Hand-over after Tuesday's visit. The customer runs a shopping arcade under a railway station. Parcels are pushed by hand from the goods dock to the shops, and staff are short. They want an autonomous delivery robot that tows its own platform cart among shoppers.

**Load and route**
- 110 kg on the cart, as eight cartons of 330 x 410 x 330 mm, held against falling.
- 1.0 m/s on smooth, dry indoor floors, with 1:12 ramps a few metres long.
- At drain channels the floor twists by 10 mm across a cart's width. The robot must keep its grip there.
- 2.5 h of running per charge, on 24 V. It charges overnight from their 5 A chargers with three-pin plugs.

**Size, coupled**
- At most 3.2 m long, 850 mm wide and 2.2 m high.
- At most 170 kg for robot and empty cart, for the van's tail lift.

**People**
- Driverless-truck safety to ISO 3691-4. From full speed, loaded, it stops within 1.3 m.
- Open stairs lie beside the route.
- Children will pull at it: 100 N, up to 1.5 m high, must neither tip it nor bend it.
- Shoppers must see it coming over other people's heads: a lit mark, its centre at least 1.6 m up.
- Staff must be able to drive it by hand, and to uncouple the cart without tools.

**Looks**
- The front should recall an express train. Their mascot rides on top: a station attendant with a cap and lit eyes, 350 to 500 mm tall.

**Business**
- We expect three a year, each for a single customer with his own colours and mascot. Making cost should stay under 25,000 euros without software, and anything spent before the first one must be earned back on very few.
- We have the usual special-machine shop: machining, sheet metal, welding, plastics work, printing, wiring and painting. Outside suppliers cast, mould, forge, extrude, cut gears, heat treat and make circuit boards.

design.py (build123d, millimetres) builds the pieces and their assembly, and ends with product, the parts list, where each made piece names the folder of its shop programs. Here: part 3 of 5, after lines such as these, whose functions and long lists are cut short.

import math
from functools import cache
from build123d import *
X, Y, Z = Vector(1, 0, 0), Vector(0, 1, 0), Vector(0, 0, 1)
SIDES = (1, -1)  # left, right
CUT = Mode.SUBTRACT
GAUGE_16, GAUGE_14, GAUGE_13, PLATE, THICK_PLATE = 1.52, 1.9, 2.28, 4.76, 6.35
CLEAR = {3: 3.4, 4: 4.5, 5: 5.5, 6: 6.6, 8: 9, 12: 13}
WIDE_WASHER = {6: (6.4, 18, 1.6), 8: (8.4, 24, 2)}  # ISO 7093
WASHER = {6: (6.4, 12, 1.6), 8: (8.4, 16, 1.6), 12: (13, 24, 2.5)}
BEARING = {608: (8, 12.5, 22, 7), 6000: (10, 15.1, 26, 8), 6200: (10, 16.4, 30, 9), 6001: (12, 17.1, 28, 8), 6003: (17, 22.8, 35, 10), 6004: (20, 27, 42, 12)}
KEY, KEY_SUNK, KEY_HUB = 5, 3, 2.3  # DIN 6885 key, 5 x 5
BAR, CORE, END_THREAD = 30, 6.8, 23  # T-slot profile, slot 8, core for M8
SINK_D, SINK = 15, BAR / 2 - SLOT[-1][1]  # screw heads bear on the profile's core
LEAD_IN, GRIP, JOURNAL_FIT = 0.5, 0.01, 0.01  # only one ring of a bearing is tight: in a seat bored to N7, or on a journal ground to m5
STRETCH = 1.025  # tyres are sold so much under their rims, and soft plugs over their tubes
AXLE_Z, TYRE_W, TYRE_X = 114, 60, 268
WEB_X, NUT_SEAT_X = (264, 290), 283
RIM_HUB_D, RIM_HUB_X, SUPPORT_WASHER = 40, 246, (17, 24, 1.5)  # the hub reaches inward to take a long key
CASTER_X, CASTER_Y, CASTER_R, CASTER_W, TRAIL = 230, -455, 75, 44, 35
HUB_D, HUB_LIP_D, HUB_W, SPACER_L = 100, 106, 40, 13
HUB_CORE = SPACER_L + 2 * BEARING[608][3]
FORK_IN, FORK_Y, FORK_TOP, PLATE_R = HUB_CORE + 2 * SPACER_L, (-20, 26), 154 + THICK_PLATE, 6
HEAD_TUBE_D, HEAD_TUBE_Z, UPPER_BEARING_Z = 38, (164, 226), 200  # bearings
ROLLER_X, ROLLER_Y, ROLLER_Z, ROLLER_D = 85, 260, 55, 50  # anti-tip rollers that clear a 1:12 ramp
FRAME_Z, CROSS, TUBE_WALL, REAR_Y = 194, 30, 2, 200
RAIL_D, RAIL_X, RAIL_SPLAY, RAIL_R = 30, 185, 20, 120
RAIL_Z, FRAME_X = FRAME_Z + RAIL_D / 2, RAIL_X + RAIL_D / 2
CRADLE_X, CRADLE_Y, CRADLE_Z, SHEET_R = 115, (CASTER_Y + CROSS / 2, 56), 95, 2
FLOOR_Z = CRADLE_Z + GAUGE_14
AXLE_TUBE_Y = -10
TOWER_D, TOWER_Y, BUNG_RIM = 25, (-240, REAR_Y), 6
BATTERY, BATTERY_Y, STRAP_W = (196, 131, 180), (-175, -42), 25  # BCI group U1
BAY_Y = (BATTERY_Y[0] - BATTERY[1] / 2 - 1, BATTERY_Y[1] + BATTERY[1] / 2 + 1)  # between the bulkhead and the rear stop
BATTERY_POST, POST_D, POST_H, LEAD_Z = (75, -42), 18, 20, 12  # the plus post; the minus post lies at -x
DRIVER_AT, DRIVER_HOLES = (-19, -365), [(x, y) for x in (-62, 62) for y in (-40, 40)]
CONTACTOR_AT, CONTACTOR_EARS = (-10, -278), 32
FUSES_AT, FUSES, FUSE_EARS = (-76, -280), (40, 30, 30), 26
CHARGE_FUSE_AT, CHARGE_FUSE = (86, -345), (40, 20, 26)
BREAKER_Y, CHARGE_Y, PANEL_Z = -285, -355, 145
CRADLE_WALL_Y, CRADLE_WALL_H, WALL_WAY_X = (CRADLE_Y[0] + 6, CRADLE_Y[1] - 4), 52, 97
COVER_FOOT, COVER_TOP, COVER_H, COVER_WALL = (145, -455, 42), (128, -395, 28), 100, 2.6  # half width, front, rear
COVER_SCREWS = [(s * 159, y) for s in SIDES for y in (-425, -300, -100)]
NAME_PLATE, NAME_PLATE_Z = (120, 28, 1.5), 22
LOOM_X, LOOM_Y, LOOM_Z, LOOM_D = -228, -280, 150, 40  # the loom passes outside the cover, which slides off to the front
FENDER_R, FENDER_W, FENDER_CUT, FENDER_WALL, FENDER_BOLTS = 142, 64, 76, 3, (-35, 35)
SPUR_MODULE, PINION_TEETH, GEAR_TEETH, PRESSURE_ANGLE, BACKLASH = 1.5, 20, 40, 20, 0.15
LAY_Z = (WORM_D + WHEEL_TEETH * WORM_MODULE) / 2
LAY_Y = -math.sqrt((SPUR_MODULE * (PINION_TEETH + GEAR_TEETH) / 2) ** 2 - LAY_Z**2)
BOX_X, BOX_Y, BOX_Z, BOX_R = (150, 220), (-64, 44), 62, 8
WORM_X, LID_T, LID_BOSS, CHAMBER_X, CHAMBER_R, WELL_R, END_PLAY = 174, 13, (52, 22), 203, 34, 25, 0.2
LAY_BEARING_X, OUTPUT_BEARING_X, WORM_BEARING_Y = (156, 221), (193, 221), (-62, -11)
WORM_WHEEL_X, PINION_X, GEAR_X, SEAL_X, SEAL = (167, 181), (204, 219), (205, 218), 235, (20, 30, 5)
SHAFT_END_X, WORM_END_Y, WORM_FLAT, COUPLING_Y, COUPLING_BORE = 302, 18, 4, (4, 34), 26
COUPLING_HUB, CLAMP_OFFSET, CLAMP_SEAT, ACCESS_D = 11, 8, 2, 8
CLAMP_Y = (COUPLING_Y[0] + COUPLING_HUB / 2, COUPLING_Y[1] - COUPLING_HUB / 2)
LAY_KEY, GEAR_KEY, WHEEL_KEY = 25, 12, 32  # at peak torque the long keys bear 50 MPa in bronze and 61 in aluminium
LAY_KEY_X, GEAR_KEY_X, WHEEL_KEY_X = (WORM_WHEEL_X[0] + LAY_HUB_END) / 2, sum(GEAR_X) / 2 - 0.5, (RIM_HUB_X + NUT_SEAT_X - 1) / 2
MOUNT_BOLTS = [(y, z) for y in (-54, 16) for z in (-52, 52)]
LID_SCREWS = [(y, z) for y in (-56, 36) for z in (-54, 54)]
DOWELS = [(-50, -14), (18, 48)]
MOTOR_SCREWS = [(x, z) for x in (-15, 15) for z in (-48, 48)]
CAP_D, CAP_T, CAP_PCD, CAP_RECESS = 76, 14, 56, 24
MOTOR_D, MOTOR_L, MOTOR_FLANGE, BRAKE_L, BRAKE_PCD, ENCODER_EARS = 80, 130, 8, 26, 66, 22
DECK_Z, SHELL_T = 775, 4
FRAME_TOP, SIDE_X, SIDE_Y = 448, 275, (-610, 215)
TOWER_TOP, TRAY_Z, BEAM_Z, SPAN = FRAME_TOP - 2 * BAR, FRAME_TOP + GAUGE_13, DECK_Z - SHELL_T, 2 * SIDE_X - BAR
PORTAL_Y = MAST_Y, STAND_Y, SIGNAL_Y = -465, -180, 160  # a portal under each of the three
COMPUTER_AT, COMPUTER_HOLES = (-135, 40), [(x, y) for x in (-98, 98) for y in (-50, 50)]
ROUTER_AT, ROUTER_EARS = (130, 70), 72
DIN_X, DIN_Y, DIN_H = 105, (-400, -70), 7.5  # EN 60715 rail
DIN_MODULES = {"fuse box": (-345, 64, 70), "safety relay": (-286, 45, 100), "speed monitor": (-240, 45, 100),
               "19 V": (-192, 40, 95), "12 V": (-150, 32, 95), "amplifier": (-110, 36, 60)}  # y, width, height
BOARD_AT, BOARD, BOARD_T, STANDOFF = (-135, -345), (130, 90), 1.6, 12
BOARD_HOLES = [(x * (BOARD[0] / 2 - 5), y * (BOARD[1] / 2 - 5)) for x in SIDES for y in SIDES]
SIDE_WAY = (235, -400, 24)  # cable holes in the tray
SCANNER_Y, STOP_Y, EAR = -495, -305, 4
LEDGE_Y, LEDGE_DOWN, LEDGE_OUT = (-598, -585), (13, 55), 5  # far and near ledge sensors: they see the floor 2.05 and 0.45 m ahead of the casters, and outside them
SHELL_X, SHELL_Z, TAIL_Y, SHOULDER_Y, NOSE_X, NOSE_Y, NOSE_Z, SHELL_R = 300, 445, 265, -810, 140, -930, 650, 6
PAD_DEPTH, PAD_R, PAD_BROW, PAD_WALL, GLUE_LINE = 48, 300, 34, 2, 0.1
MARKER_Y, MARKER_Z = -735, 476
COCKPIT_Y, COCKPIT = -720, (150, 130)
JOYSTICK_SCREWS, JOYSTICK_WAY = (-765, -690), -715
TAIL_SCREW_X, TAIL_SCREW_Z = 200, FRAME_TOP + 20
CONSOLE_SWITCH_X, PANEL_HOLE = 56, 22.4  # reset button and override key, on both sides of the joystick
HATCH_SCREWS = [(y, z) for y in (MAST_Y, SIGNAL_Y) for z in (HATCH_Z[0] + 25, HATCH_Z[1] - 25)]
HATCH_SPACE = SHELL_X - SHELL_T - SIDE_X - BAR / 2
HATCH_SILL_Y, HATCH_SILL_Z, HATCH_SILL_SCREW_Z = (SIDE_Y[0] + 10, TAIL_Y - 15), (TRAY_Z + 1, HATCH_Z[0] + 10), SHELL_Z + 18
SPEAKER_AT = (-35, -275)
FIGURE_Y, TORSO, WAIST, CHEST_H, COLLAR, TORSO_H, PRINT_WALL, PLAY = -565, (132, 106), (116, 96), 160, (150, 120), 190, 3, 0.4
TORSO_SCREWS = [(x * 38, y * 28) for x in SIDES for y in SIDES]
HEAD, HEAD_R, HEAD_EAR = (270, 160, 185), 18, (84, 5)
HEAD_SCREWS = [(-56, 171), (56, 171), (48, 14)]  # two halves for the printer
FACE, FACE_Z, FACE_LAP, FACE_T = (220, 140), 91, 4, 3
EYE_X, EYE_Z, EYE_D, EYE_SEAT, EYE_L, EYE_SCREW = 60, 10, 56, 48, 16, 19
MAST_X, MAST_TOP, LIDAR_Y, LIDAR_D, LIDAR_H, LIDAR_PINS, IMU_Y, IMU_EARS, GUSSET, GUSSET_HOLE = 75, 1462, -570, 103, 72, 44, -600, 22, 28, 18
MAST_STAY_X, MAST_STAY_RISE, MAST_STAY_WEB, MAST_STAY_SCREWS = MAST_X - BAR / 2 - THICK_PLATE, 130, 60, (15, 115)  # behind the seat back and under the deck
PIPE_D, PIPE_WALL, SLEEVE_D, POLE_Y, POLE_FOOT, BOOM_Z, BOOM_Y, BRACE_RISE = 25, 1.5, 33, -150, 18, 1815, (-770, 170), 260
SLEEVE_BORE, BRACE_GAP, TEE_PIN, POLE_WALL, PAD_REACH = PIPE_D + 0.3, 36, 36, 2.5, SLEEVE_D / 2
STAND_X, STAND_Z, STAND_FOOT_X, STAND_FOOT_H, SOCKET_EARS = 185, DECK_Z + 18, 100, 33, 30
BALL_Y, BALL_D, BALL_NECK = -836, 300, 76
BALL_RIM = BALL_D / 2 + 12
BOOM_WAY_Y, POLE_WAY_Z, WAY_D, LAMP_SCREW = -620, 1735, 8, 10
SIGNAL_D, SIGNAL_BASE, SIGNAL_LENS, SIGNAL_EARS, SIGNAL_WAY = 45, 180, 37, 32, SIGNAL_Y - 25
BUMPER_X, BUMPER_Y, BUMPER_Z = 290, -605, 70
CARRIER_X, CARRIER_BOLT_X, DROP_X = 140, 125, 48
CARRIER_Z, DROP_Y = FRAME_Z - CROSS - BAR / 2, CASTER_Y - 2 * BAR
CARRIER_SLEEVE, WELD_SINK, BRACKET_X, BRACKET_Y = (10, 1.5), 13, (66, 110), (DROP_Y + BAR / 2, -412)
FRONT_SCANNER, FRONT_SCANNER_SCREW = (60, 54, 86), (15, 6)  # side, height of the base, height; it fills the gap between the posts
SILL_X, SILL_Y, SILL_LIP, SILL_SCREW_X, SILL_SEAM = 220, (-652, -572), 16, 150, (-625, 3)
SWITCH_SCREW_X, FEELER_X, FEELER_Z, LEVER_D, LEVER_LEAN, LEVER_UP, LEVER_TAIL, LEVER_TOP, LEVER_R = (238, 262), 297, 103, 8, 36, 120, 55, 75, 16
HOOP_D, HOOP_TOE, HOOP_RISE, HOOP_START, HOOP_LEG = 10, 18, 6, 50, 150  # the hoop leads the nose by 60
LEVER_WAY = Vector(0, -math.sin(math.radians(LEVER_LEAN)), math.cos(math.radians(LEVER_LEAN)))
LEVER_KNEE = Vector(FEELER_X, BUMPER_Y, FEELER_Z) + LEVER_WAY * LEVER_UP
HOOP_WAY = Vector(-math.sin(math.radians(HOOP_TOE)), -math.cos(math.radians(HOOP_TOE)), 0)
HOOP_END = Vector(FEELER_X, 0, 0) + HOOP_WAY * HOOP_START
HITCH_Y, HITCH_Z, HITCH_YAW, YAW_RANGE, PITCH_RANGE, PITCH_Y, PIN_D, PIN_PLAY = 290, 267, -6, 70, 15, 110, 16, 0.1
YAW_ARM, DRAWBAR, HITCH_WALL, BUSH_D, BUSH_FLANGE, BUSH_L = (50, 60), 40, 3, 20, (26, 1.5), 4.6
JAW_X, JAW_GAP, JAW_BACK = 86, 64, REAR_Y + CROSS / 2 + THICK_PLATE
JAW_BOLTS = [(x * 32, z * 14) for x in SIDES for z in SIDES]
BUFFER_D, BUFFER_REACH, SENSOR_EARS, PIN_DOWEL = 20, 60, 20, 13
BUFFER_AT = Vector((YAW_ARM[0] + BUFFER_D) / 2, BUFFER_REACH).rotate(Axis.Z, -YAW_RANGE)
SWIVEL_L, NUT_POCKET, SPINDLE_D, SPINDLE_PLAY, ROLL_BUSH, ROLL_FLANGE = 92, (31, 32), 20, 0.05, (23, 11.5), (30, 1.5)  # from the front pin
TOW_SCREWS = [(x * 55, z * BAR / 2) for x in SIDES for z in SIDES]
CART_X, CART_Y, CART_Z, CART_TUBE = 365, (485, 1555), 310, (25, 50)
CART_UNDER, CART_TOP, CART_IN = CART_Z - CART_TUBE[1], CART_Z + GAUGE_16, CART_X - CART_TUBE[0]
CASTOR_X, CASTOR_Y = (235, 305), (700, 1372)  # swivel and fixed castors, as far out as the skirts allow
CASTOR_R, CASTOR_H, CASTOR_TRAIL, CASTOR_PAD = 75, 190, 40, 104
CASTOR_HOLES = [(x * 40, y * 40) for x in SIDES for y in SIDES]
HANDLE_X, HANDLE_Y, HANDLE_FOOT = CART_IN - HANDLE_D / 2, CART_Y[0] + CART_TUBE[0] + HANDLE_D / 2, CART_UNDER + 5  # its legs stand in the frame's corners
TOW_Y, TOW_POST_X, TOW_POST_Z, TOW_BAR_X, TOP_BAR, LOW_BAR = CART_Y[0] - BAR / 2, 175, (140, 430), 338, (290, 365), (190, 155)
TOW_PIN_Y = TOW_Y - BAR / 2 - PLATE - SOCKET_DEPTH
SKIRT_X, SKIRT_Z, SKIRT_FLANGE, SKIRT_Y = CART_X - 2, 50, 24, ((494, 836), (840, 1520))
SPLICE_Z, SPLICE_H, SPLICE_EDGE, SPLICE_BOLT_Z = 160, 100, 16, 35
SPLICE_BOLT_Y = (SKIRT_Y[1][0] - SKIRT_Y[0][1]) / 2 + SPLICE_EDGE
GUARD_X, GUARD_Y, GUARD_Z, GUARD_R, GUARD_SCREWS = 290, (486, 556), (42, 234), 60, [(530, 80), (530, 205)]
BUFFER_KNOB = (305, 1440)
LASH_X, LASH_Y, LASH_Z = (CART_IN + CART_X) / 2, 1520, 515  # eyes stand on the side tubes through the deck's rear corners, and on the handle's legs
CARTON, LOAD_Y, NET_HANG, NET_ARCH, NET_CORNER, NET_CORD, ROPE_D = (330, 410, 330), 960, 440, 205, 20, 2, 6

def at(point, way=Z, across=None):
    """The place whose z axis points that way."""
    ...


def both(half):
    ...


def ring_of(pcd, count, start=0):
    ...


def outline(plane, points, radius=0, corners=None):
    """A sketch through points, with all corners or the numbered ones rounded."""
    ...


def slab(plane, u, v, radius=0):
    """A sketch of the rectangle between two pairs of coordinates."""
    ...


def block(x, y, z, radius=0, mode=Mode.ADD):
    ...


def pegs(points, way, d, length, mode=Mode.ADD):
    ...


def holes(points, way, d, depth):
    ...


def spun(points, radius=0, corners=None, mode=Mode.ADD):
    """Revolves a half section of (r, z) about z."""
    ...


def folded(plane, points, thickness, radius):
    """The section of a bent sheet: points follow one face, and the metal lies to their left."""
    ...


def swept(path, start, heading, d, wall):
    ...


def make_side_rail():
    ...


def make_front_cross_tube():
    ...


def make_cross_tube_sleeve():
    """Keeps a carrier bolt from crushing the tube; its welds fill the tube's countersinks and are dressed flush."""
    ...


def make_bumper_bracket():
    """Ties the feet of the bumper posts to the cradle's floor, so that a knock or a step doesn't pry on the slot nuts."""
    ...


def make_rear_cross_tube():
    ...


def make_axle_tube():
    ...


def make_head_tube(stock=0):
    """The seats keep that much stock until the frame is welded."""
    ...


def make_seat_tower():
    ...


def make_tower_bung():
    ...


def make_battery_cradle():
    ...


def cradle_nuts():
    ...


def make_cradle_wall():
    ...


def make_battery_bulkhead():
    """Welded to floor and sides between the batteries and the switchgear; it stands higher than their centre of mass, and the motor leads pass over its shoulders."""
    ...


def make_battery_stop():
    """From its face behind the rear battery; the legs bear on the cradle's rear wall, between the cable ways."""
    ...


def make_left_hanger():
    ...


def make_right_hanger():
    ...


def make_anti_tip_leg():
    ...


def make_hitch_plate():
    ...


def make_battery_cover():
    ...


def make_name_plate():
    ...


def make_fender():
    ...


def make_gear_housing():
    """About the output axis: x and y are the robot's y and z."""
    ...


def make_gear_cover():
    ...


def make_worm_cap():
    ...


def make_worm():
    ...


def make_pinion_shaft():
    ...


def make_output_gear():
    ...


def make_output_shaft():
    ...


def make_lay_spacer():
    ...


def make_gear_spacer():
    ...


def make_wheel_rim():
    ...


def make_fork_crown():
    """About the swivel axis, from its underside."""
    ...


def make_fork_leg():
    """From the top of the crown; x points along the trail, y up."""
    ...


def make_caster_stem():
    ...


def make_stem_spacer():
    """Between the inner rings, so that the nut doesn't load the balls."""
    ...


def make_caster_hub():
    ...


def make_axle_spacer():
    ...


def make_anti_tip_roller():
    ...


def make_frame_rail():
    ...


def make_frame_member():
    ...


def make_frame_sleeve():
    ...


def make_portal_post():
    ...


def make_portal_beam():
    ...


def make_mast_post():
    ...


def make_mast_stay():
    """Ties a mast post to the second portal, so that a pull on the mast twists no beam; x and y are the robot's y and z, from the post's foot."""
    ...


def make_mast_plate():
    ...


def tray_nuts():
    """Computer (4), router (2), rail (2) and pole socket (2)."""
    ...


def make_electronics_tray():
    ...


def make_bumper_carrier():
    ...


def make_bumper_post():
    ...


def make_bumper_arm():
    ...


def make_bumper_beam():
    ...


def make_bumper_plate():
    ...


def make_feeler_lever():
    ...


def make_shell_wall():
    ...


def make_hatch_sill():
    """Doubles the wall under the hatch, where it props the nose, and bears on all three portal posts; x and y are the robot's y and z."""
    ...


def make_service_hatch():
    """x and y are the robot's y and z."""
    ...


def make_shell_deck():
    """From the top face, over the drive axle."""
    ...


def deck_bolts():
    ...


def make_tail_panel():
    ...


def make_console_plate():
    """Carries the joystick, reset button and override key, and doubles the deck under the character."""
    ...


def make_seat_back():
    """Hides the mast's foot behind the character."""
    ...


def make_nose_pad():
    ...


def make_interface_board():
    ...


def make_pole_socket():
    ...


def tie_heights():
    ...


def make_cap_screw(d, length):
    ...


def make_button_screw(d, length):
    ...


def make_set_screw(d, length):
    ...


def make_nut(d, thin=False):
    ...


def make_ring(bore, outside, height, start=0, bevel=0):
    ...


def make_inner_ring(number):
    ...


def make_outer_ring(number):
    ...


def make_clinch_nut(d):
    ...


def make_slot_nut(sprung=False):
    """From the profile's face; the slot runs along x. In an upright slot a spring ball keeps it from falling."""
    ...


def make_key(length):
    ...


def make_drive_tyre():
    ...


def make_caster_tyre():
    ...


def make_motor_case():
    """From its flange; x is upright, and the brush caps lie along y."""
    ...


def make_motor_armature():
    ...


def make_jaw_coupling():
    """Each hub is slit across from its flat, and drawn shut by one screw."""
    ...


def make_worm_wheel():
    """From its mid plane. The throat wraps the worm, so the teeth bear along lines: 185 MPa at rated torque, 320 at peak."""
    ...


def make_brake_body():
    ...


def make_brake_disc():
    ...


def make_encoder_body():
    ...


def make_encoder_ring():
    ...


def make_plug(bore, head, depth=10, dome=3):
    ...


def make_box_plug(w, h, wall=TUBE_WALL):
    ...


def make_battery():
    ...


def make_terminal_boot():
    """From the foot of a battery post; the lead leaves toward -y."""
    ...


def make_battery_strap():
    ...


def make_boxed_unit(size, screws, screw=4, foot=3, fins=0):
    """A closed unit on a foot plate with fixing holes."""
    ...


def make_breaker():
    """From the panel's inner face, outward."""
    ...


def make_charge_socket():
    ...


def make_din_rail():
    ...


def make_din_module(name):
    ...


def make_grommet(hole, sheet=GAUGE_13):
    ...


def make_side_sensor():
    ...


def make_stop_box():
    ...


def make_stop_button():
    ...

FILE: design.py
def make_front_scanner():
    """From its back, between the screws. It scans a level plane over the feeler switches and under the hoop."""
    (side, base, height), (screw_x, screw_z) = FRONT_SCANNER, FRONT_SCANNER_SCREW
    with BuildPart() as scanner:
        block(both(side / 2), (-side, 0), (-screw_z, base - screw_z), 5)
        with Locations((0, -side / 2, base - screw_z)):
            Cone(side / 2 - 5, side / 2 - 2, height - base, align=(Align.CENTER, Align.CENTER, Align.MIN))
        holes([(x, 0, 0) for x in both(screw_x)], -Y, 4, 9)
    return scanner.part


def make_ledge_sensor():
    """From its screw in the frame rail; it looks along x, a little toward the rail's side."""
    with BuildPart() as sensor:
        block((-9, 30), both(9), (0, EAR), 2)
        with Locations(Pos(30, 0, 10) * Rot(0, LEDGE_OUT, 0)):
            Box(32, 16, 20)
        holes([(0, 0, 0)], Z, CLEAR[6], EAR)
    return sensor.part


def make_reset_button():
    """From the panel's outer face."""
    with BuildPart() as button:
        spun([(0, -40), (11, -40), (11, 0), (14.5, 0), (14.5, 9), (11.5, 9), (11.5, 7.5), (0, 7.5)])
    return button.part


def make_override_switch():
    with BuildPart() as switch:
        spun([(0, -40), (11, -40), (11, 0), (14.5, 0), (14.5, 9), (9, 16), (0, 16)])
        block(both(1), both(4), (2, 16), mode=CUT)  # for the key
    return switch.part


def make_switch_body():
    """On the bumper beam; the shaft lies along x."""
    top = BUMPER_Z + BAR / 2
    with BuildPart() as body:
        block((226, 288), both(17), (top, FEELER_Z + 16), 4)
        holes([(x, 0, top) for x in SWITCH_SCREW_X], Z, CLEAR[6], EAR)
        holes([(x, 0, top + EAR) for x in SWITCH_SCREW_X], Z, 12, 40)
        holes([(288, 0, FEELER_Z)], -X, 8.1, 16)
    return body.part


def make_switch_arm():
    """Shaft and lever clamp, from the lever's axis, which lies along x."""
    with BuildPart() as arm:
        pegs([(0, 0, -24.8)], Z, 8, 20)
        block((-24, 14), both(8), (-6.5, LEVER_D / 2 + 5), 3)
        holes([(-24, 0, 0)], X, LEVER_D, 38)
        holes([(0, 0, 0)], Z, 4, LEVER_D / 2 + 5)
    return arm.part


def make_feeler_hoop():
    """Springy tube, pushed warm over the levers. Where it sticks on what it meets, it bends instead of sliding up, and 20 N still turn the switches."""
    left = [HOOP_END, HOOP_END + HOOP_WAY * HOOP_LEG]
    right = [Vector(-p.X, p.Y) for p in reversed(left)]
    with BuildPart() as hoop:
        with BuildLine() as path:
            Line(*left)
            TangentArc(left[1], right[0], tangent=HOOP_WAY)
            Line(*right)
        swept(path.wire(), HOOP_END, HOOP_WAY, HOOP_D, (HOOP_D - LEVER_D + 0.08) / 2)
    return hoop.part


def make_bumper_strip():
    with BuildPart() as strip:
        extrude(outline(Plane.XY, [(0, -15), (14, -15), (14, 15), (0, 15)], 9, (1, 2)), 2 * BUMPER_X)
        block((0, 6), both(8), (0, 2 * BUMPER_X), mode=CUT)
    return strip.part


def make_marker_lamp():
    with BuildPart() as lamp:
        spun([(0, -14), (6, -14), (6, 0), (18, 0), (18, 4), (12, 10), (0, 12)], 4, (5,))
    return lamp.part


def make_joystick():
    """On the console plate, from the middle of the cockpit."""
    with BuildPart() as joystick:
        extrude(outline(Plane.YZ, [(-62, 0), (55, 0), (55, 40), (95, 72), (80, 86), (18, 40), (-50, 36)], 6, (3, 4, 6)), 36, both=True)
        extrude(slab(Plane((0, 49, 63), x_dir=X, z_dir=(0, -46, 62)), both(26), both(24), 4), -1.5, mode=CUT)  # display
        with Locations((0, -28, 0)):
            add(revolve(outline(Plane.XZ, [(0, 30), (24, 30), (22, 46), (13, 62), (6, 66), (11, 74), (9, 106), (0, 108)]), Axis.Z, mode=Mode.PRIVATE))
        holes([(0, y - COCKPIT_Y, 0) for y in JOYSTICK_SCREWS], Z, 4, 9)
    return joystick.part


def make_speaker():
    with BuildPart() as speaker:
        spun([(0, 0), (18, 0), (18, 46), (15, 46), (4, 41), (0, 41)], 2, (2,))
    return speaker.part


def make_lidar_body():
    r = LIDAR_D / 2
    with BuildPart() as body:
        spun([(0, 0), (r, 0), (r, 18), (r - 3, 18), (r - 3, 56), (r, 56), (r, LIDAR_H), (0, LIDAR_H)], 3, (6,))
        pegs([(x, 0, 0) for x in both(LIDAR_PINS)], -Z, 4, 4)
        holes([(0, 0, 0)], Z, 6, 12)
    return body.part


def make_corner_bracket():
    """From the corner: one leg along x under the plate, one down the post."""
    with BuildPart() as bracket:
        extrude(outline(Plane.XZ, [(0, 0), (GUSSET, 0), (GUSSET, -EAR), (EAR, -GUSSET), (0, -GUSSET)]), 11, both=True)
        block((EAR, GUSSET), both(8), (-GUSSET, -EAR), mode=CUT)
        holes([(GUSSET_HOLE, 0, 0)], -Z, CLEAR[6], EAR)
        holes([(0, 0, -GUSSET_HOLE)], X, CLEAR[6], EAR)
    return bracket.part


def make_signal_base():
    with BuildPart() as base:
        spun([(0, 0), (SIGNAL_EARS + 9, 0), (SIGNAL_EARS + 9, EAR), (SIGNAL_D / 2 + 2, EAR), (SIGNAL_D / 2, 20), (SIGNAL_D / 2, SIGNAL_BASE), (0, SIGNAL_BASE)])
        pegs([(0, 0, SIGNAL_BASE)], Z, 8, 3 * SIGNAL_LENS)  # tie rod
        pegs([(0, 0, SIGNAL_BASE + 3 * SIGNAL_LENS)], Z, SIGNAL_D - 2, 3)
        holes([(x, 0, 0) for x in both(SIGNAL_EARS)], Z, CLEAR[6], EAR)
    return base.part


def make_signal_lens():
    r = SIGNAL_D / 2
    with BuildPart() as lens:
        spun([(4, 0), (r - 1, 0), (r, 1), (r, SIGNAL_LENS - 1), (r - 1, SIGNAL_LENS), (4, SIGNAL_LENS)])
    return lens.part


def make_stand_knob():
    with BuildPart() as knob:
        with Locations((0, 0, 11)):
            Sphere(17)
        split(bisect_by=Plane.XY)
        pegs([(0, 0, 0)], -Z, (PIPE_D - 2 * PIPE_WALL) * STRETCH, 16)
    return knob.part


def make_ball():
    with BuildPart() as ball:
        Sphere(BALL_D / 2)
        pegs([(0, 0, 0)], Z, BALL_NECK, BALL_RIM)
        Sphere(BALL_D / 2 - 1.5, mode=CUT)
        holes([(0, 0, 0)], Z, BALL_NECK - 12, BALL_RIM)
        holes([(-BALL_NECK / 2, 0, BALL_RIM - 7)], X, 2.3, BALL_NECK)
    return ball.part


def make_ball_lamp():
    with BuildPart() as lamp:
        spun([(0, -20), (PIPE_D / 2 - PIPE_WALL - 0.1, -20), (PIPE_D / 2 - PIPE_WALL - 0.1, 0), (16, 0), (22, 30), (22, 95), (0, 95)], 18, (5,))
        holes([(0, -PIPE_D / 2, -LAMP_SCREW)], Y, 2.3, 12)
    return lamp.part


def make_angle_sensor():
    with BuildPart() as sensor:
        block(both(SENSOR_EARS + 5), both(7), (0, EAR), 5)
        pegs([(0, 0, 0)], Z, 28, 16)
        holes([(0, 0, 0)], Z, BUSH_D + 1, 4.5)
        holes([(x, 0, 0) for x in both(SENSOR_EARS)], Z, CLEAR[4], EAR)
    return sensor.part


def make_linch_pin():
    with BuildPart() as pin:
        pegs([(0, 0, -16)], Z, 4, 24)
        pegs([(0, 0, 8)], Z, 5.8, 8)
    return pin.part


def make_roll_bush():
    """From under its flange."""
    bore, body, length, (flange, t) = SPINDLE_D / 2, ROLL_BUSH[0] / 2 + 0.02, ROLL_BUSH[1], ROLL_FLANGE
    with BuildPart() as bush:
        spun([(bore, t), (flange / 2, t), (flange / 2, 0), (body, 0), (body, t - length + LEAD_IN), (body - LEAD_IN, t - length), (bore, t - length)])
    return bush.part


def castor_plate():
    block(both(50), both(50), (CASTOR_H - EAR, CASTOR_H), 8)
    holes([(*p, CASTOR_H) for p in CASTOR_HOLES], -Z, CLEAR[6], EAR)


def castor_fork(trail, top):
    extrude(outline(Plane.YZ, [(-34, top), (-34, top - 30), (trail - 16, CASTOR_R - 16), (trail + 16, CASTOR_R - 16), (34, top - 30), (34, top)], 10, (2, 3)), 30, both=True)
    block(both(26), both(100), (0, top - 5), mode=CUT)
    pegs([(-30, trail, CASTOR_R)], X, 12, 60)


def make_castor_race():
    with BuildPart() as race:
        castor_plate()
        spun([(0, CASTOR_H), (36, CASTOR_H), (36, CASTOR_H - 14), (8, CASTOR_H - 14), (8, CASTOR_H - 26.2), (14, CASTOR_H - 26.2), (14, CASTOR_H - 30), (0, CASTOR_H - 30)])
    return race.part


def make_castor_fork():
    with BuildPart() as fork:
        castor_fork(CASTOR_TRAIL, CASTOR_H - 21)
        pegs([(0, 0, CASTOR_H - 14.05)], -Z, 72, 7)
        holes([(0, 0, CASTOR_H)], -Z, 16.1, 30)
    return fork.part


def make_fixed_castor():
    with BuildPart() as castor:
        castor_fork(0, CASTOR_H - 1)
        castor_plate()
        extrude(folded(Plane.YZ, [(30, CASTOR_H - 6), (55, CASTOR_H - 6), (95, CASTOR_H - 40), (130, CASTOR_H - 40)], 3, 3), 18, both=True)  # pedal of the parking brake
    return castor.part


def make_castor_wheel():
    side = [(CASTOR_R, 20), (52, 20), (47, 6), (22, 6), (18, 25.8), (6.05, 25.8)]
    with BuildPart() as wheel:
        spun(side + [(r, -z) for r, z in reversed(side)], 14, (0, 11))
    return wheel.part


def make_corner_buffer():
    with BuildPart() as buffer:
        spun([(0, -14), (4, -14), (4, 0), (34, 0), (34, 62), (0, 62)], 14, (4,))
    return buffer.part


def make_carton():
    w, d, h = CARTON
    with BuildPart() as carton:
        block(both(w / 2), both(d / 2), (0, h))
        chamfer(carton.edges(), 5)
        block(both(w / 2 - 5), both(d / 2 - 5), (5, h - 5), mode=CUT)
    return carton.part


def netting(u, v, arch=0):
    """A field of diamond meshes with a hem; arch gathers its lower edge up."""
    mesh = 64
    hem = slab(Plane.XY, u, v) - (Pos(0, v[0]) * Ellipse(u[1] - NET_CORNER, arch) if arch else [])
    knots = [Vector(i * mesh / 2, v[1] - (j + 1.2) * mesh / 2) for i in range(-14, 15) for j in range(28) if (i + j) % 2]
    diamonds = [[p + way * (mesh / 2 - 4) for way in (X, Y, -X, -Y)] for p in knots]
    clear = [d for d in diamonds if all(abs(p.X) < u[1] - 6 and p.Y > v[0] + 6 and (not arch or math.hypot(p.X / u[1], (p.Y - v[0]) / (arch + 8)) > 1) for p in d)]
    return Face(hem.face().outer_wire(), [Wire.make_polygon(d) for d in clear])


def make_cargo_net():
    """Over the load, from the middle of its top."""
    w, d, hang, cord = CARTON[0], CARTON[1], NET_HANG, NET_CORD  # flat fields of coarse meshes
    top, end, side = netting(both(w + cord), both(d + cord)), netting(both(w + cord), (-hang, cord)), netting(both(d + cord), (-hang, cord), NET_ARCH)
    front = netting(both(w + cord), (-hang, cord), NET_ARCH)
    with BuildPart() as net:
        add([Solid.extrude(plane * face, plane.z_dir * cord) for plane, face in (
            (Plane.XY, top), (Plane.XZ.offset(d), front), (Plane.XZ.offset(-d - cord), end), (Plane.YZ.offset(w), side), (Plane.YZ.offset(-w - cord), side))], clean=False)
    return net.part


if __name__ == "__main__":
    # Places that several pieces share
    UNIT = [Pos(0, 0, AXLE_Z) * Rot(0, turn, 0) for turn in (0, 180)]
    line_of_centres = math.degrees(math.atan2(LAY_Z, LAY_Y))
    gear_turn = line_of_centres + (line_of_centres - 90 - 180 / PINION_TEETH) * PINION_TEETH / GEAR_TEETH

    BOX = [u * at((0, 0, 0), X, Y) for u in UNIT]
    OUTPUT = [b * Rot(0, 0, gear_turn) for b in BOX]
    LAY = [b * Pos(LAY_Y, LAY_Z) * Rot(0, 0, -90) for b in BOX]
    ROTOR = [u * at((WORM_X, 0, 0), Y, Z) for u in UNIT]
    MOTOR_TAIL = BOX_Y[1] + MOTOR_L
    SWIVEL = [Pos(s * CASTER_X, CASTER_Y) for s in SIDES]
    CASTER = [at((s * CASTER_X, CASTER_Y + TRAIL, CASTER_R), X * s) for s in SIDES]
    ROLLER = [at((s * ROLLER_X, ROLLER_Y, ROLLER_Z), X * s) for s in SIDES]
    FIGURE = Pos(0, FIGURE_Y, DECK_Z)
    SKULL = FIGURE * Pos(0, 0, TORSO_H)
    PANEL = SKULL * at((0, PRINT_WALL + FACE_T - HEAD[1] / 2, FACE_Z), -Y)
    EYES = PANEL * Pos(0, EYE_Z, FACE_T - EYE_L - BOARD_T)
    MAST = Pos(0, 0, MAST_TOP + THICK_PLATE)
    CORNER = [at((s * (MAST_X - BAR / 2), MAST_Y, MAST_TOP), Z, X * -s) for s in SIDES]
    KNEE = [at((s * SPAN / 2, MAST_Y, BEAM_Z - BAR), Z, X * -s) for s in SIDES]
    STAY_END = [at((s * MAST_STAY_X, STAND_Y - BAR / 2, BEAM_Z - BAR / 2), X * s, -Y) for s in SIDES]
    BALL = at((0, BALL_Y, BOOM_Z), Y)
    FEELER = [Vector(s * FEELER_X, BUMPER_Y, FEELER_Z) for s in SIDES]
    TOE = [Vector(s * HOOP_WAY.X, HOOP_WAY.Y).rotate(Axis.X, -HOOP_RISE) for s in SIDES]
    SENSOR = [at((s * (SIDE_X + BAR / 2), SCANNER_Y, FRAME_TOP - BAR), X * s, Y) for s in SIDES]
    STOP = [at((s * (SIDE_X + BAR / 2), STOP_Y, FRAME_TOP - BAR), X * s, Y) for s in SIDES]
    LEDGE = [at((s * (SIDE_X - BAR / 2), y, FRAME_TOP - BAR + z), X * -s, (-Y).rotate(Axis.X, dip)) for y, z, dip in zip(LEDGE_Y, both(-BAR / 2), LEDGE_DOWN) for s in SIDES]
    PACK = [Pos(0, y, FLOOR_Z) * Rot(0, 0, turn) for y, turn in zip(BATTERY_Y, (0, 180))]  # the rear battery is turned round, so the link joins minus to plus
    PLUS, MINUS = ([(p * Pos(s * BATTERY_POST[0], BATTERY_POST[1], BATTERY[2] - POST_H)).position for p in PACK] for s in SIDES)
    HITCH, JAW_TOP = Pos(0, HITCH_Y, HITCH_Z), JAW_GAP / 2 + PLATE
    CART = Pos(0, HITCH_Y) * Rot(0, 0, HITCH_YAW)
    PITCH_PINS = [CART * at((0, y, HITCH_Z), X, Y * s) for y, s in zip((PITCH_Y, TOW_PIN_Y), SIDES)]
    SPINDLE = CART * at((0, PITCH_Y, HITCH_Z), Y)
    CASTOR = [CART * Pos(s * x, y) for x, y in zip(CASTOR_X, CASTOR_Y) for s in SIDES]
    CASTOR_AXLE = [c * at((0, CASTOR_TRAIL * (k < 2), CASTOR_R), X) for k, c in enumerate(CASTOR)]

    # Screws into slot nuts: the place on the profile's face, with x along the slot
    deck_slots = [at((x, y, BEAM_Z)) for x, y in deck_bolts()]
    mast_slots = [c * at((0, 0, -GUSSET_HOLE), X, Z) for c in CORNER]
    knee_slots = [c * p for p in (at((GUSSET_HOLE, 0, 0), -Z), at((0, 0, -GUSSET_HOLE), X, Z)) for c in KNEE]
    stay_slots = [at((s * (MAST_X - BAR / 2), MAST_Y, BEAM_Z + z), X * -s, Z) for s in SIDES for z in MAST_STAY_SCREWS]
    stay_end_slots = [c * at((0, 0, -GUSSET_HOLE), X, Z) for c in STAY_END]
    sill_slots = [at((-SIDE_X - BAR / 2, y, HATCH_SILL_SCREW_Z), -X, Z) for y in PORTAL_Y]
    hatch_slots = [at((-SIDE_X - BAR / 2, y, z), -X, Z) for y, z in HATCH_SCREWS]
    rail_slots = [p * Pos(-half - 9, y) for pair, half in ((SENSOR, 24), (STOP, 28)) for p in pair for y in both(BAR / 2)]
    rail_slots += [at(p.position, X * -s, Y) for p, s in zip(LEDGE, SIDES * 2)]
    carrier_slots = [at((x, CASTER_Y, FRAME_Z - CROSS)) for x in both(CARRIER_BOLT_X)] + [at((x, DROP_Y + BAR / 2, CARRIER_Z), -Y) for x in both(DROP_X)]
    beam_slots = [at((x, BUMPER_Y, BUMPER_Z + BAR / 2)) for x in (*both(SILL_SCREW_X), *[s * u for s in SIDES for u in SWITCH_SCREW_X])]
    tow_slots = [CART * at((x, TOW_Y - BAR / 2, HITCH_Z + z), -Y) for x, z in TOW_SCREWS]
    tie_slots = [CART * at((x, TOW_Y - BAR / 2, z), -Y) for z in tie_heights() for x in both(TOW_POST_X)]

    def up(places, z):
        return [p * Pos(0, 0, z) for p in places]

    def down(places, z):
        return [p * Pos(0, 0, z) * Rot(180, 0, 0) for p in places]

    def copies(shape, *groups):
        return [p * shape for group in groups for p in group]

    cap, button, nut = make_cap_screw, make_button_screw, make_nut
    lay_bearings = [p * Pos(0, 0, x) for p in LAY for x in LAY_BEARING_X]
    worm_bearings = [p * Pos(0, 0, y) for p in ROTOR for y in WORM_BEARING_Y]
    stem_bearings = [p * Pos(0, 0, z) for p in SWIVEL for z in (HEAD_TUBE_Z[0], UPPER_BEARING_Z)]
    hub_bearings = [p * Pos(0, 0, z) for p in CASTER for z in (-HUB_CORE / 2, SPACER_L / 2)]
    fender_bolts = [at((s * FRAME_X, y, RAIL_Z), X * s) for s in SIDES for y in FENDER_BOLTS]
    cover_screws = [Pos(x, y, FRAME_Z) for x, y in COVER_SCREWS]
    cradle_screws = [Pos(p.X, p.Y, CRADLE_Z) for p in cradle_nuts()]
    tray_screws = [Pos(p.X, p.Y, FRAME_TOP) for p in tray_nuts()]
    board_posts = [Pos(BOARD_AT[0] + x, BOARD_AT[1] + y, FRAME_TOP) for x, y in BOARD_HOLES]
    tail_screws = [at((x, TAIL_Y, TAIL_SCREW_Z), Y) for x in both(TAIL_SCREW_X)]
    console_switches = [Pos(x, COCKPIT_Y, BEAM_Z) for x in both(CONSOLE_SWITCH_X)]
    markers = [at((s * SHELL_X, MARKER_Y, MARKER_Z), X * s) for s in SIDES]
    torso_screws = [FIGURE * at(p, -Z) for p in TORSO_SCREWS]
    head_screws = [SKULL * at((0, y, z), X) for y, z in HEAD_SCREWS]
    tee_bolts = [at((0, POLE_Y, BOOM_Z - z), X) for z in (0, TEE_PIN)]
    jaw_bolts = [at((x, JAW_BACK, HITCH_Z + z), Y) for x, z in JAW_BOLTS]
    buffers = [HITCH * Pos(x, BUFFER_AT.Y) for x in both(BUFFER_AT.X)]
    tow_bolts = [CART * at((x, CART_Y[0], HITCH_Z + BAR / 2), -Y) for x in both(TOW_POST_X)]
    post_bolts = [at((s * SIDE_X, y, TOWER_TOP), -Z) for y in PORTAL_Y for s in SIDES]
    towers = [Pos(s * RAIL_X, y, TOWER_TOP) for s in SIDES for y in TOWER_Y]
    guard_bolts = [CART * at((s * SKIRT_X, y, z), X * s) for s in SIDES for y, z in GUARD_SCREWS]
    corner_buffers = [CART * Pos(x, BUFFER_KNOB[1], CART_TOP) for x in both(BUFFER_KNOB[0])]
    lashing_eyes = [CART * at((s * CART_IN, HANDLE_Y, LASH_Z), X * s, Z) for s in SIDES] + [CART * at((s * LASH_X, LASH_Y, CART_Z), Z, Y) for s in SIDES]
    cover_front = at((0, COVER_FOOT[1], FRAME_Z), Vector(0, -COVER_H, COVER_TOP[1] - COVER_FOOT[1]))
    splices = [CART * at((s * SKIRT_X, (SKIRT_Y[0][1] + SKIRT_Y[1][0]) / 2, SPLICE_Z), X * s, Z) for s in SIDES]
    end_plates = [CART * at((s * SKIRT_X, SKIRT_Y[1][1] - SPLICE_EDGE, SPLICE_Z), X * s, Z) for s in SIDES]
    splice_bolts = [p * Pos(z, y) for pair in zip(splices, end_plates) for p, ys in zip(pair, (both(SPLICE_BOLT_Y), (0,))) for y in ys for z in both(SPLICE_BOLT_Z)]
    breaker, charger = at((CRADLE_X - GAUGE_14, BREAKER_Y, PANEL_Z), X), at((-CRADLE_X, CHARGE_Y, PANEL_Z), -X)
    brace_foot, brace_way = Vector(0, POLE_Y, BOOM_Z - BRACE_RISE), Vector(0, 1, 1).normalized()

    assembly = Compound(children=[
        Pos(0, 0, CRADLE_Z) * make_battery_cradle(),  # Battery cradle-1
        *copies(make_cradle_wall(), [at((0, y, FLOOR_Z), -Y) for y in CRADLE_WALL_Y]),  # Cradle wall
        at((0, BAY_Y[0], FLOOR_Z), -Y) * make_battery_bulkhead(),  # Battery bulkhead-1
        Pos(0, BAY_Y[1], FLOOR_Z) * make_battery_stop(),  # Battery stop-1
        *copies(make_grommet(SIDE_WAY[2], GAUGE_14), [at((x, y, FLOOR_Z + CRADLE_WALL_H / 2), -Y) for y in CRADLE_WALL_Y for x in both(WALL_WAY_X)]),  # Cradle grommet
        at((0, CASTER_Y, FRAME_Z - CROSS / 2), X) * make_front_cross_tube(),  # Front cross tube-1
        *copies(make_cross_tube_sleeve(), carrier_slots[:2]),  # Cross tube sleeve
        Pos(0, 0, CRADLE_Z) * make_bumper_bracket(),  # Bumper bracket-1
        at((0, REAR_Y, FRAME_Z - CROSS / 2), X) * make_rear_cross_tube(),  # Rear cross tube-1
        at((0, AXLE_TUBE_Y, CRADLE_Z - CROSS / 2), X) * make_axle_tube(),  # Axle tube-1
        Pos(BOX_X[0], 0, AXLE_Z) * make_left_hanger(),  # Left hanger-1
        Pos(-BOX_X[0], 0, AXLE_Z) * make_right_hanger(),  # Right hanger-1
        *copies(make_head_tube(), up(SWIVEL, HEAD_TUBE_Z[0])),  # Head tube
        *copies(make_side_rail(), [at((s * RAIL_X, 0, RAIL_Z), Z * s, X * s) for s in SIDES]),  # Side rail
        *copies(make_seat_tower(), [Pos(s * RAIL_X, y, RAIL_Z) for s in SIDES for y in TOWER_Y]),  # Seat tower
        *copies(make_tower_bung(), towers),  # Tower bung
        at((0, JAW_BACK, HITCH_Z), -Y) * make_hitch_plate(),  # Hitch plate-1
        *copies(make_anti_tip_leg(), [at((x, ROLLER_Y, ROLLER_Z), X) for x in (ROLLER_X - PLATE, -ROLLER_X)]),  # Anti-tip leg
        *copies(make_clinch_nut(4), down(cradle_screws, 0)),  # Cradle nut
        *copies(make_clinch_nut(5), down(cover_screws, -GAUGE_14)),  # Cover nut
        *copies(make_plug(RAIL_D - 2 * TUBE_WALL, RAIL_D - 1), [at((s * RAIL_X, REAR_Y + CROSS / 2, RAIL_Z), Y) for s in SIDES]),  # Rail plug
        *copies(make_box_plug(CROSS, CROSS), [at((s * FRAME_X, REAR_Y, FRAME_Z - CROSS / 2), X * s) for s in SIDES]),  # Cross tube plug
        # drive units
        *copies(make_gear_housing(), BOX),  # Gear housing
        *copies(make_gear_cover(), up(BOX, BOX_X[1])),  # Gear cover
        *copies(make_ring(0, 5, 16), [b * Pos(y, z, BOX_X[1] - 8) for b in BOX for y, z in DOWELS]),  # Gear cover dowel
        *copies(button(5, 20), [b * Pos(y, z, BOX_X[1] + LID_T) for b in BOX for y, z in LID_SCREWS]),  # Gear cover screw
        *copies(make_worm(), up(ROTOR, LAY_Y)),  # Worm
        *copies(make_inner_ring(6200), worm_bearings),  # Worm bearing inner
        *copies(make_outer_ring(6200), worm_bearings),  # Worm bearing outer
        *copies(make_worm_cap(), [u * at((WORM_X, BOX_Y[0], 0), -Y) for u in UNIT]),  # Worm cap
        *copies(button(5, 16), [u * at((WORM_X + x, BOX_Y[0] - CAP_T + 4, z), -Y) for u in UNIT for x, z in ring_of(CAP_PCD, 3)]),  # Worm cap screw
        *copies(make_pinion_shaft(), LAY),  # Pinion shaft
        *copies(make_worm_wheel(), up(LAY, WORM_X)),  # Worm wheel
        *copies(make_key(LAY_KEY), [p * Pos(7 - KEY_SUNK, 0, LAY_KEY_X) for p in LAY]),  # Worm wheel key
        *copies(make_lay_spacer(), up(LAY, LAY_BEARING_X[0] + BEARING[6000][3])),  # Lay spacer
        *copies(make_inner_ring(6000), lay_bearings),  # Lay bearing inner
        *copies(make_outer_ring(6000), lay_bearings),  # Lay bearing outer
        *copies(make_output_shaft(), OUTPUT),  # Output shaft
        *copies(make_output_gear(), up(OUTPUT, GEAR_X[0])),  # Output gear
        *copies(make_key(GEAR_KEY), [p * Pos(8.5 - KEY_SUNK, 0, GEAR_KEY_X) for p in OUTPUT]),  # Gear key
        *copies(make_gear_spacer(), up(OUTPUT, CHAMBER_X)),  # Gear spacer
        *copies(make_inner_ring(6003), up(OUTPUT, OUTPUT_BEARING_X[0])),  # Inboard bearing inner
        *copies(make_outer_ring(6003), up(OUTPUT, OUTPUT_BEARING_X[0])),  # Inboard bearing outer
        *copies(make_inner_ring(6004), up(OUTPUT, OUTPUT_BEARING_X[1])),  # Outboard bearing inner
        *copies(make_outer_ring(6004), up(OUTPUT, OUTPUT_BEARING_X[1])),  # Outboard bearing outer
        *copies(make_ring(*SEAL), up(OUTPUT, SEAL_X)),  # Shaft seal
        *copies(make_jaw_coupling(), up(ROTOR, COUPLING_Y[0])),  # Jaw coupling
        *copies(cap(3, 8), [p * at((-CLAMP_OFFSET, -CLAMP_SEAT, y), -Y) for p in ROTOR for y in CLAMP_Y]),  # Coupling screw
        *copies(make_motor_case(), up(ROTOR, BOX_Y[1])),  # Motor case
        *copies(make_motor_armature(), up(ROTOR, BOX_Y[1])),  # Motor armature
        *copies(cap(5, 16), [p * Pos(z, x, BOX_Y[1] + MOTOR_FLANGE) for p in ROTOR for x, z in MOTOR_SCREWS]),  # Motor screw
        *copies(make_brake_body(), up(ROTOR, MOTOR_TAIL)),  # Brake body
        *copies(make_brake_disc(), up(ROTOR, MOTOR_TAIL)),  # Brake disc
        *copies(cap(4, 35), [p * Pos(*q, MOTOR_TAIL + BRAKE_L) for p in ROTOR for q in ring_of(BRAKE_PCD, 3)]),  # Brake screw
        *copies(make_encoder_body(), up(ROTOR, MOTOR_TAIL + BRAKE_L)),  # Encoder body
        *copies(make_encoder_ring(), up(ROTOR, MOTOR_TAIL + BRAKE_L)),  # Encoder ring
        *copies(cap(3, 8), [p * Pos(x, 0, MOTOR_TAIL + BRAKE_L + 3) for p in ROTOR for x in both(ENCODER_EARS)]),  # Encoder screw
        *copies(cap(8, 16), [b * at((y, z, BOX_X[0] - PLATE), -Z) for b in BOX for y, z in MOUNT_BOLTS]),  # Gearbox bolt
        *copies(make_ring(*SUPPORT_WASHER), up(OUTPUT, RIM_HUB_X - SUPPORT_WASHER[2])),  # Support washer
        *copies(make_key(WHEEL_KEY), [p * Pos(8.5 - KEY_SUNK, 0, WHEEL_KEY_X) for p in OUTPUT]),  # Wheel key
        *copies(make_wheel_rim(), up(OUTPUT, TYRE_X)),  # Wheel rim
        *copies(make_drive_tyre(), up(OUTPUT, TYRE_X)),  # Drive tyre
        *copies(make_ring(*WASHER[12]), up(OUTPUT, NUT_SEAT_X)),  # Wheel washer
        *copies(nut(12), up(OUTPUT, NUT_SEAT_X + WASHER[12][2])),  # Wheel nut
        *copies(make_fender(), [at((s * FRAME_X, 0, AXLE_Z), X * s, Y * s) for s in SIDES]),  # Fender
        *copies(button(5, 40), up(fender_bolts, FENDER_WALL)),  # Fender bolt
        *copies(nut(5), down(fender_bolts, -RAIL_D)),  # Fender nut
        # casters and rollers
        *copies(make_inner_ring(6001), stem_bearings),  # Stem bearing inner
        *copies(make_outer_ring(6001), stem_bearings),  # Stem bearing outer
        *copies(make_fork_crown(), up(SWIVEL, FORK_TOP - THICK_PLATE)),  # Fork crown
        *copies(make_fork_leg(), [p * at((x, 0, FORK_TOP), X) for p in SWIVEL for x in (FORK_IN / 2, -FORK_IN / 2 - PLATE)]),  # Fork leg
        *copies(make_caster_stem(), up(SWIVEL, FORK_TOP)),  # Caster stem
        *copies(make_stem_spacer(), up(SWIVEL, HEAD_TUBE_Z[0] + BEARING[6001][3])),  # Stem spacer
        *copies(nut(10), up(SWIVEL, UPPER_BEARING_Z + BEARING[6001][3])),  # Stem nut
        *copies(make_plug(BEARING[6001][2], HEAD_TUBE_D, 6, 4), up(SWIVEL, HEAD_TUBE_Z[1])),  # Head tube cap
        *copies(make_caster_hub(), CASTER),  # Caster hub
        *copies(make_caster_tyre(), CASTER),  # Caster tyre
        *copies(make_inner_ring(608), hub_bearings),  # Hub bearing inner
        *copies(make_outer_ring(608), hub_bearings),  # Hub bearing outer
        *copies(make_axle_spacer(), [p * Pos(0, 0, z) for p in CASTER for z in (-FORK_IN / 2, -SPACER_L / 2, HUB_CORE / 2)], ROLLER),  # Axle spacer
        *copies(cap(8, 75), up(CASTER, FORK_IN / 2 + PLATE)),  # Caster axle
        *copies(nut(8), down(CASTER, -FORK_IN / 2 - PLATE), down(ROLLER, -PLATE)),  # Axle nut
        *copies(make_anti_tip_roller(), up(ROLLER, 0.3)),  # Anti-tip roller
        *copies(make_ring(*WASHER[8]), up(ROLLER, SPACER_L)),  # Roller washer
        *copies(button(8, 30), up(ROLLER, SPACER_L + WASHER[8][2])),  # Roller axle
        # supply and motor driver
        *copies(make_battery(), PACK),  # Battery
        *copies(make_terminal_boot(), [Pos(p) for p in PLUS]),  # Plus boot
        *copies(make_terminal_boot(), [Pos(p) * Rot(0, 0, turn) for p, turn in zip(MINUS, (180, 0))]),  # Minus boot
        *copies(make_battery_strap(), [Pos(0, y, CRADLE_Z) for y in BATTERY_Y]),  # Battery strap
        Pos(*DRIVER_AT, FLOOR_Z) * make_boxed_unit((112, 96, 40), DRIVER_HOLES, fins=9),  # Motor driver-1
        Pos(*CONTACTOR_AT, FLOOR_Z) * make_boxed_unit((50, 40, 56), [(x, 0) for x in both(CONTACTOR_EARS)]),  # Contactor-1
        Pos(*FUSES_AT, FLOOR_Z) * Rot(0, 0, 90) * make_boxed_unit(FUSES, [(x, 0) for x in both(FUSE_EARS)]),  # Base fuse block-1
        Pos(*CHARGE_FUSE_AT, FLOOR_Z) * Rot(0, 0, 90) * make_boxed_unit(CHARGE_FUSE, [(x, 0) for x in both(FUSE_EARS)]),  # Charge fuse-1
        at((-CRADLE_X, LOOM_Y, LOOM_Z), X) * make_grommet(LOOM_D, GAUGE_14),  # Outlet grommet-1
        *copies(cap(4, 8), up(cradle_screws, GAUGE_14 + 3)),  # Cradle screw
        breaker * make_breaker(),  # Main breaker-1
        breaker * Pos(0, 0, GAUGE_14) * nut(12, True),  # Breaker nut-1
        charger * make_charge_socket(),  # Charge socket-1
        charger * make_ring(22, 29, 5, -GAUGE_14 - 5),  # Charge socket nut-1
        Pos(0, 0, FRAME_Z) * make_battery_cover(),  # Battery cover-1
        cover_front * Pos(0, NAME_PLATE_Z, COVER_WALL + GLUE_LINE) * make_name_plate(),  # Name plate-1
        *copies(button(5, 8), up(cover_screws, COVER_WALL)),  # Cover screw
        # bumper
        at((-CARRIER_X, CASTER_Y - BAR / 2, CARRIER_Z), X, Z) * make_bumper_carrier(),  # Bumper carrier-1
        *copies(make_slot_nut(), carrier_slots),  # Carrier slot nut
        *copies(make_ring(*WASHER[6]), up(carrier_slots[:2], CROSS), up(carrier_slots[2:], BAR - SINK)),  # Carrier washer
        *copies(button(6, 40), up(carrier_slots[:2], CROSS + WASHER[6][2])),  # Carrier bolt
        *copies(button(6, 30), up(carrier_slots[2:], BAR - SINK + WASHER[6][2])),  # Bumper post screw
        *copies(make_bumper_post(), [Pos(x, DROP_Y, BUMPER_Z - BAR / 2) for x in both(DROP_X)]),  # Bumper post
        *copies(make_bumper_arm(), [at((x, BUMPER_Y + BAR / 2, BUMPER_Z), Y) for x in both(DROP_X)]),  # Bumper arm
        at((-BUMPER_X, BUMPER_Y, BUMPER_Z), X) * make_bumper_beam(),  # Bumper beam-1
        *copies(button(8, 40), [at((x, BUMPER_Y - BAR / 2 + SINK, BUMPER_Z), -Y) for x in both(DROP_X)]),  # Bumper screw
        *copies(button(8, 55), [at((x, BRACKET_Y[0] + PLATE, BUMPER_Z), Y) for x in both(DROP_X)]),  # Bumper arm screw
        at((-BUMPER_X, BUMPER_Y - BAR / 2, BUMPER_Z), X, -Y) * make_bumper_strip(),  # Bumper strip-1
        *copies(make_slot_nut(), beam_slots),  # Bumper slot nut
        Pos(0, 0, BUMPER_Z + BAR / 2) * make_bumper_plate(),  # Bumper plate-1
        *copies(button(6, 10), up(beam_slots[:2], GAUGE_13)),  # Bumper plate screw
        *copies(make_switch_body(), [at((0, BUMPER_Y, 0), Z, X * s) for s in SIDES]),  # Feeler switch
        *copies(make_switch_arm(), [at(p, X * s, LEVER_WAY) for p, s in zip(FEELER, SIDES)]),  # Feeler switch arm
        *copies(make_set_screw(4, 6), [at(p + X * s * (LEVER_D / 2 + 6), X * s) for p, s in zip(FEELER, SIDES)]),  # Lever set screw
        *copies(button(6, 12), up(beam_slots[2:], EAR)),  # Bumper sensor screw
        Pos(0, BRACKET_Y[0], BUMPER_Z) * make_front_scanner(),  # Front scanner-1
        *copies(cap(4, 12), [at((x, BRACKET_Y[0] + PLATE, BUMPER_Z), Y) for x in both(FRONT_SCANNER_SCREW[0])]),  # Front scanner screw
        *copies(make_feeler_lever(), [at(p + LEVER_WAY * LEVER_UP, LEVER_WAY, t - LEVER_WAY * t.dot(LEVER_WAY)) for p, t in zip(FEELER, TOE)]),  # Feeler lever
        Pos(0, LEVER_KNEE.Y, LEVER_KNEE.Z) * Rot(-HOOP_RISE, 0, 0) * make_feeler_hoop(),  # Feeler hoop-1
        # upper frame and electronics
        *copies(make_frame_rail(), [at((s * SIDE_X, SIDE_Y[0], FRAME_TOP - BAR), Y, X * s) for s in SIDES]),  # Frame rail
        *copies(make_frame_member(), [at((-SPAN / 2, y, FRAME_TOP - BAR), X) for y in TOWER_Y]),  # Frame member
        *copies(button(8, 40), [at((s * (SIDE_X + BAR / 2 - SINK), y, FRAME_TOP - BAR + z), X * s) for s in SIDES for y in TOWER_Y for z in both(BAR / 2)]),  # Frame screw
        *copies(make_slot_nut(), rail_slots),  # Rail slot nut
        *copies(make_side_sensor(), SENSOR),  # Side range sensor
        *copies(make_stop_box(), STOP),  # Emergency stop box
        *copies(make_stop_button(), STOP),  # Emergency stop button
        *copies(make_ledge_sensor(), LEDGE),  # Ledge sensor
        *copies(button(6, 12), up(rail_slots, EAR)),  # Rail screw
        Pos(0, 0, FRAME_TOP) * make_electronics_tray(),  # Electronics tray-1
        *copies(make_clinch_nut(4), down(tray_screws, 0), down(tail_screws, -SHELL_T - GAUGE_13)),  # Tray nut
        *copies(make_ring(3, 4.2, STANDOFF), board_posts),  # Board standoff
        Pos(LOOM_X, LOOM_Y, FRAME_TOP) * make_grommet(LOOM_D),  # Loom grommet-1
        *copies(make_grommet(SIDE_WAY[2]), [Pos(x, SIDE_WAY[1], FRAME_TOP) for x in both(SIDE_WAY[0])]),  # Side grommet
        Pos(*COMPUTER_AT, TRAY_Z) * make_boxed_unit((180, 150, 62), COMPUTER_HOLES, fins=13),  # Computer-1
        Pos(*ROUTER_AT, TRAY_Z) * make_boxed_unit((130, 90, 28), [(x, 0) for x in both(ROUTER_EARS)]),  # Router-1
        Pos(DIN_X, 0, TRAY_Z) * make_din_rail(),  # Mounting rail-1
        Pos(0, POLE_Y, TRAY_Z) * make_pole_socket(),  # Pole socket-1
        *copies(cap(4, 10), up(tray_screws[:6], GAUGE_13 + 3), up(tray_screws[6:8], GAUGE_13 + 1), up(tray_screws[8:], GAUGE_13 + 4)),  # Tray screw
        Pos(DIN_X, DIN_MODULES["fuse box"][0], TRAY_Z) * make_din_module("fuse box"),  # Fuse box-1
        Pos(DIN_X, DIN_MODULES["safety relay"][0], TRAY_Z) * make_din_module("safety relay"),  # Safety relay-1
        Pos(DIN_X, DIN_MODULES["speed monitor"][0], TRAY_Z) * make_din_module("speed monitor"),  # Speed monitor-1
        Pos(DIN_X, DIN_MODULES["19 V"][0], TRAY_Z) * make_din_module("19 V"),  # Computer converter-1
        Pos(DIN_X, DIN_MODULES["12 V"][0], TRAY_Z) * make_din_module("12 V"),  # Sensor converter-1
        Pos(DIN_X, DIN_MODULES["amplifier"][0], TRAY_Z) * make_din_module("amplifier"),  # Amplifier-1
        Pos(*BOARD_AT, FRAME_TOP + STANDOFF) * make_interface_board(),  # Interface board-1
        *copies(cap(3, 8), up(board_posts, STANDOFF + BOARD_T)),  # Board screw
        *copies(make_portal_post(), [at((s * SIDE_X, y, TRAY_Z), Z, X * s) for y in PORTAL_Y for s in SIDES]),  # Portal post
        *copies(make_portal_beam(), [at((-SPAN / 2, y, BEAM_Z - BAR / 2), X) for y in PORTAL_Y]),  # Portal beam
        *copies(make_slot_nut(), deck_slots, stay_end_slots),  # Beam slot nut
        *copies(button(8, 40), [at((s * (SIDE_X + BAR / 2 - SINK), y, BEAM_Z - BAR / 2), X * s) for y in PORTAL_Y for s in SIDES]),  # Portal screw
        *copies(make_slot_nut(True), knee_slots, hatch_slots, sill_slots),  # Portal slot nut
        *copies(button(6, 12), up(knee_slots + stay_end_slots, EAR)),  # Portal bracket screw
        *copies(make_frame_sleeve(), down(post_bolts, 0), towers),  # Frame sleeve
        *copies(make_ring(*WIDE_WASHER[8]), post_bolts),  # Post washer
        *copies(button(8, 80), up(post_bolts, WIDE_WASHER[8][2])),  # Post bolt
        *copies(button(8, 80), up(towers, TRAY_Z - TOWER_TOP)),  # Tower bolt
        # mast
        *copies(make_mast_post(), [Pos(s * MAST_X, MAST_Y, BEAM_Z) for s in SIDES]),  # Mast post
        *copies(button(8, 40), [at((s * MAST_X, MAST_Y, BEAM_Z - BAR + SINK), -Z) for s in SIDES]),  # Mast foot screw
        Pos(0, 0, MAST_TOP) * make_mast_plate(),  # Mast plate-1
        *copies(button(8, 25), [MAST * Pos(s * MAST_X, MAST_Y) for s in SIDES]),  # Mast top screw
        *copies(make_slot_nut(True), mast_slots, stay_slots),  # Mast slot nut

        *copies(make_mast_stay(), [at((x, MAST_Y, BEAM_Z), X) for x in (MAST_STAY_X, -MAST_STAY_X - THICK_PLATE)]),  # Mast stay
        *copies(button(6, 14), up(stay_slots, THICK_PLATE)),  # Mast stay screw
        *copies(make_corner_bracket(), CORNER, KNEE, STAY_END),  # Corner bracket
        *copies(button(6, 12), up(mast_slots, EAR)),  # Bracket side screw
        *copies(button(6, 10), [c * at((GUSSET_HOLE, 0, -EAR), -Z) for c in CORNER + STAY_END]),  # Bracket top screw
        MAST * Pos(0, LIDAR_Y) * make_lidar_body(),  # Lidar-1
        MAST * Pos(0, LIDAR_Y) * make_ring(LIDAR_D - 6, LIDAR_D - 1, 38, 18),  # Lidar window-1
        at((0, LIDAR_Y, MAST_TOP), -Z) * cap(6, 16),  # Lidar screw-1
        at((0, IMU_Y, MAST_TOP), -Z) * make_boxed_unit((34, 34, 22), [(x, 0) for x in both(IMU_EARS)]),  # Inertial unit-1
        *copies(cap(4, 8), [at((x, IMU_Y, MAST_TOP - 3), -Z) for x in both(IMU_EARS)]),  # Inertial unit screw
        # shell
        Location() * make_shell_wall(),  # Shell wall-1
        at((SHELL_T - SHELL_X, 0, 0), X) * make_hatch_sill(),  # Hatch sill-1
        Pos(0, 0, DECK_Z) * make_shell_deck(),  # Shell deck-1
        at((0, TAIL_Y, SHELL_Z), -Y) * make_tail_panel(),  # Tail panel-1
        console_switches[0] * make_reset_button(),  # Reset button-1
        console_switches[1] * make_override_switch(),  # Override key switch-1
        *copies(make_ring(22, 29, 5), down(console_switches, -SHELL_T)),  # Console switch nut
        at((0, NOSE_Y - GLUE_LINE, SHELL_Z), -Y) * make_nose_pad(),  # Nose pad-1
        Pos(0, 0, BEAM_Z - SHELL_T) * make_console_plate(),  # Console plate-1
        Pos(0, 0, DECK_Z) * make_seat_back(),  # Seat back-1
        Pos(0, COCKPIT_Y, BEAM_Z) * make_joystick(),  # Joystick-1
        *copies(button(4, 10), [at((0, y, BEAM_Z - SHELL_T), -Z) for y in JOYSTICK_SCREWS]),  # Joystick screw
        *copies(make_marker_lamp(), markers),  # Marker lamp
        *copies(nut(12, True), down(markers, -SHELL_T)),  # Marker nut
        Pos(*SPEAKER_AT, DECK_Z) * make_speaker(),  # Speaker-1
        *copies(make_ring(*WIDE_WASHER[6]), up(deck_slots[:4], SHELL_T), up(deck_slots[4:6], SHELL_T + STAND_FOOT_H)),  # Deck washer
        *copies(button(6, 12), up(deck_slots[:4], SHELL_T + WIDE_WASHER[6][2])),  # Deck screw
        *copies(button(4, 10), tail_screws),  # Tail screw
        at((-SHELL_X, 0, 0), X) * make_service_hatch(),  # Service hatch-1
        *copies(make_ring(CLEAR[6], 18, HATCH_SPACE), hatch_slots),  # Hatch spacer
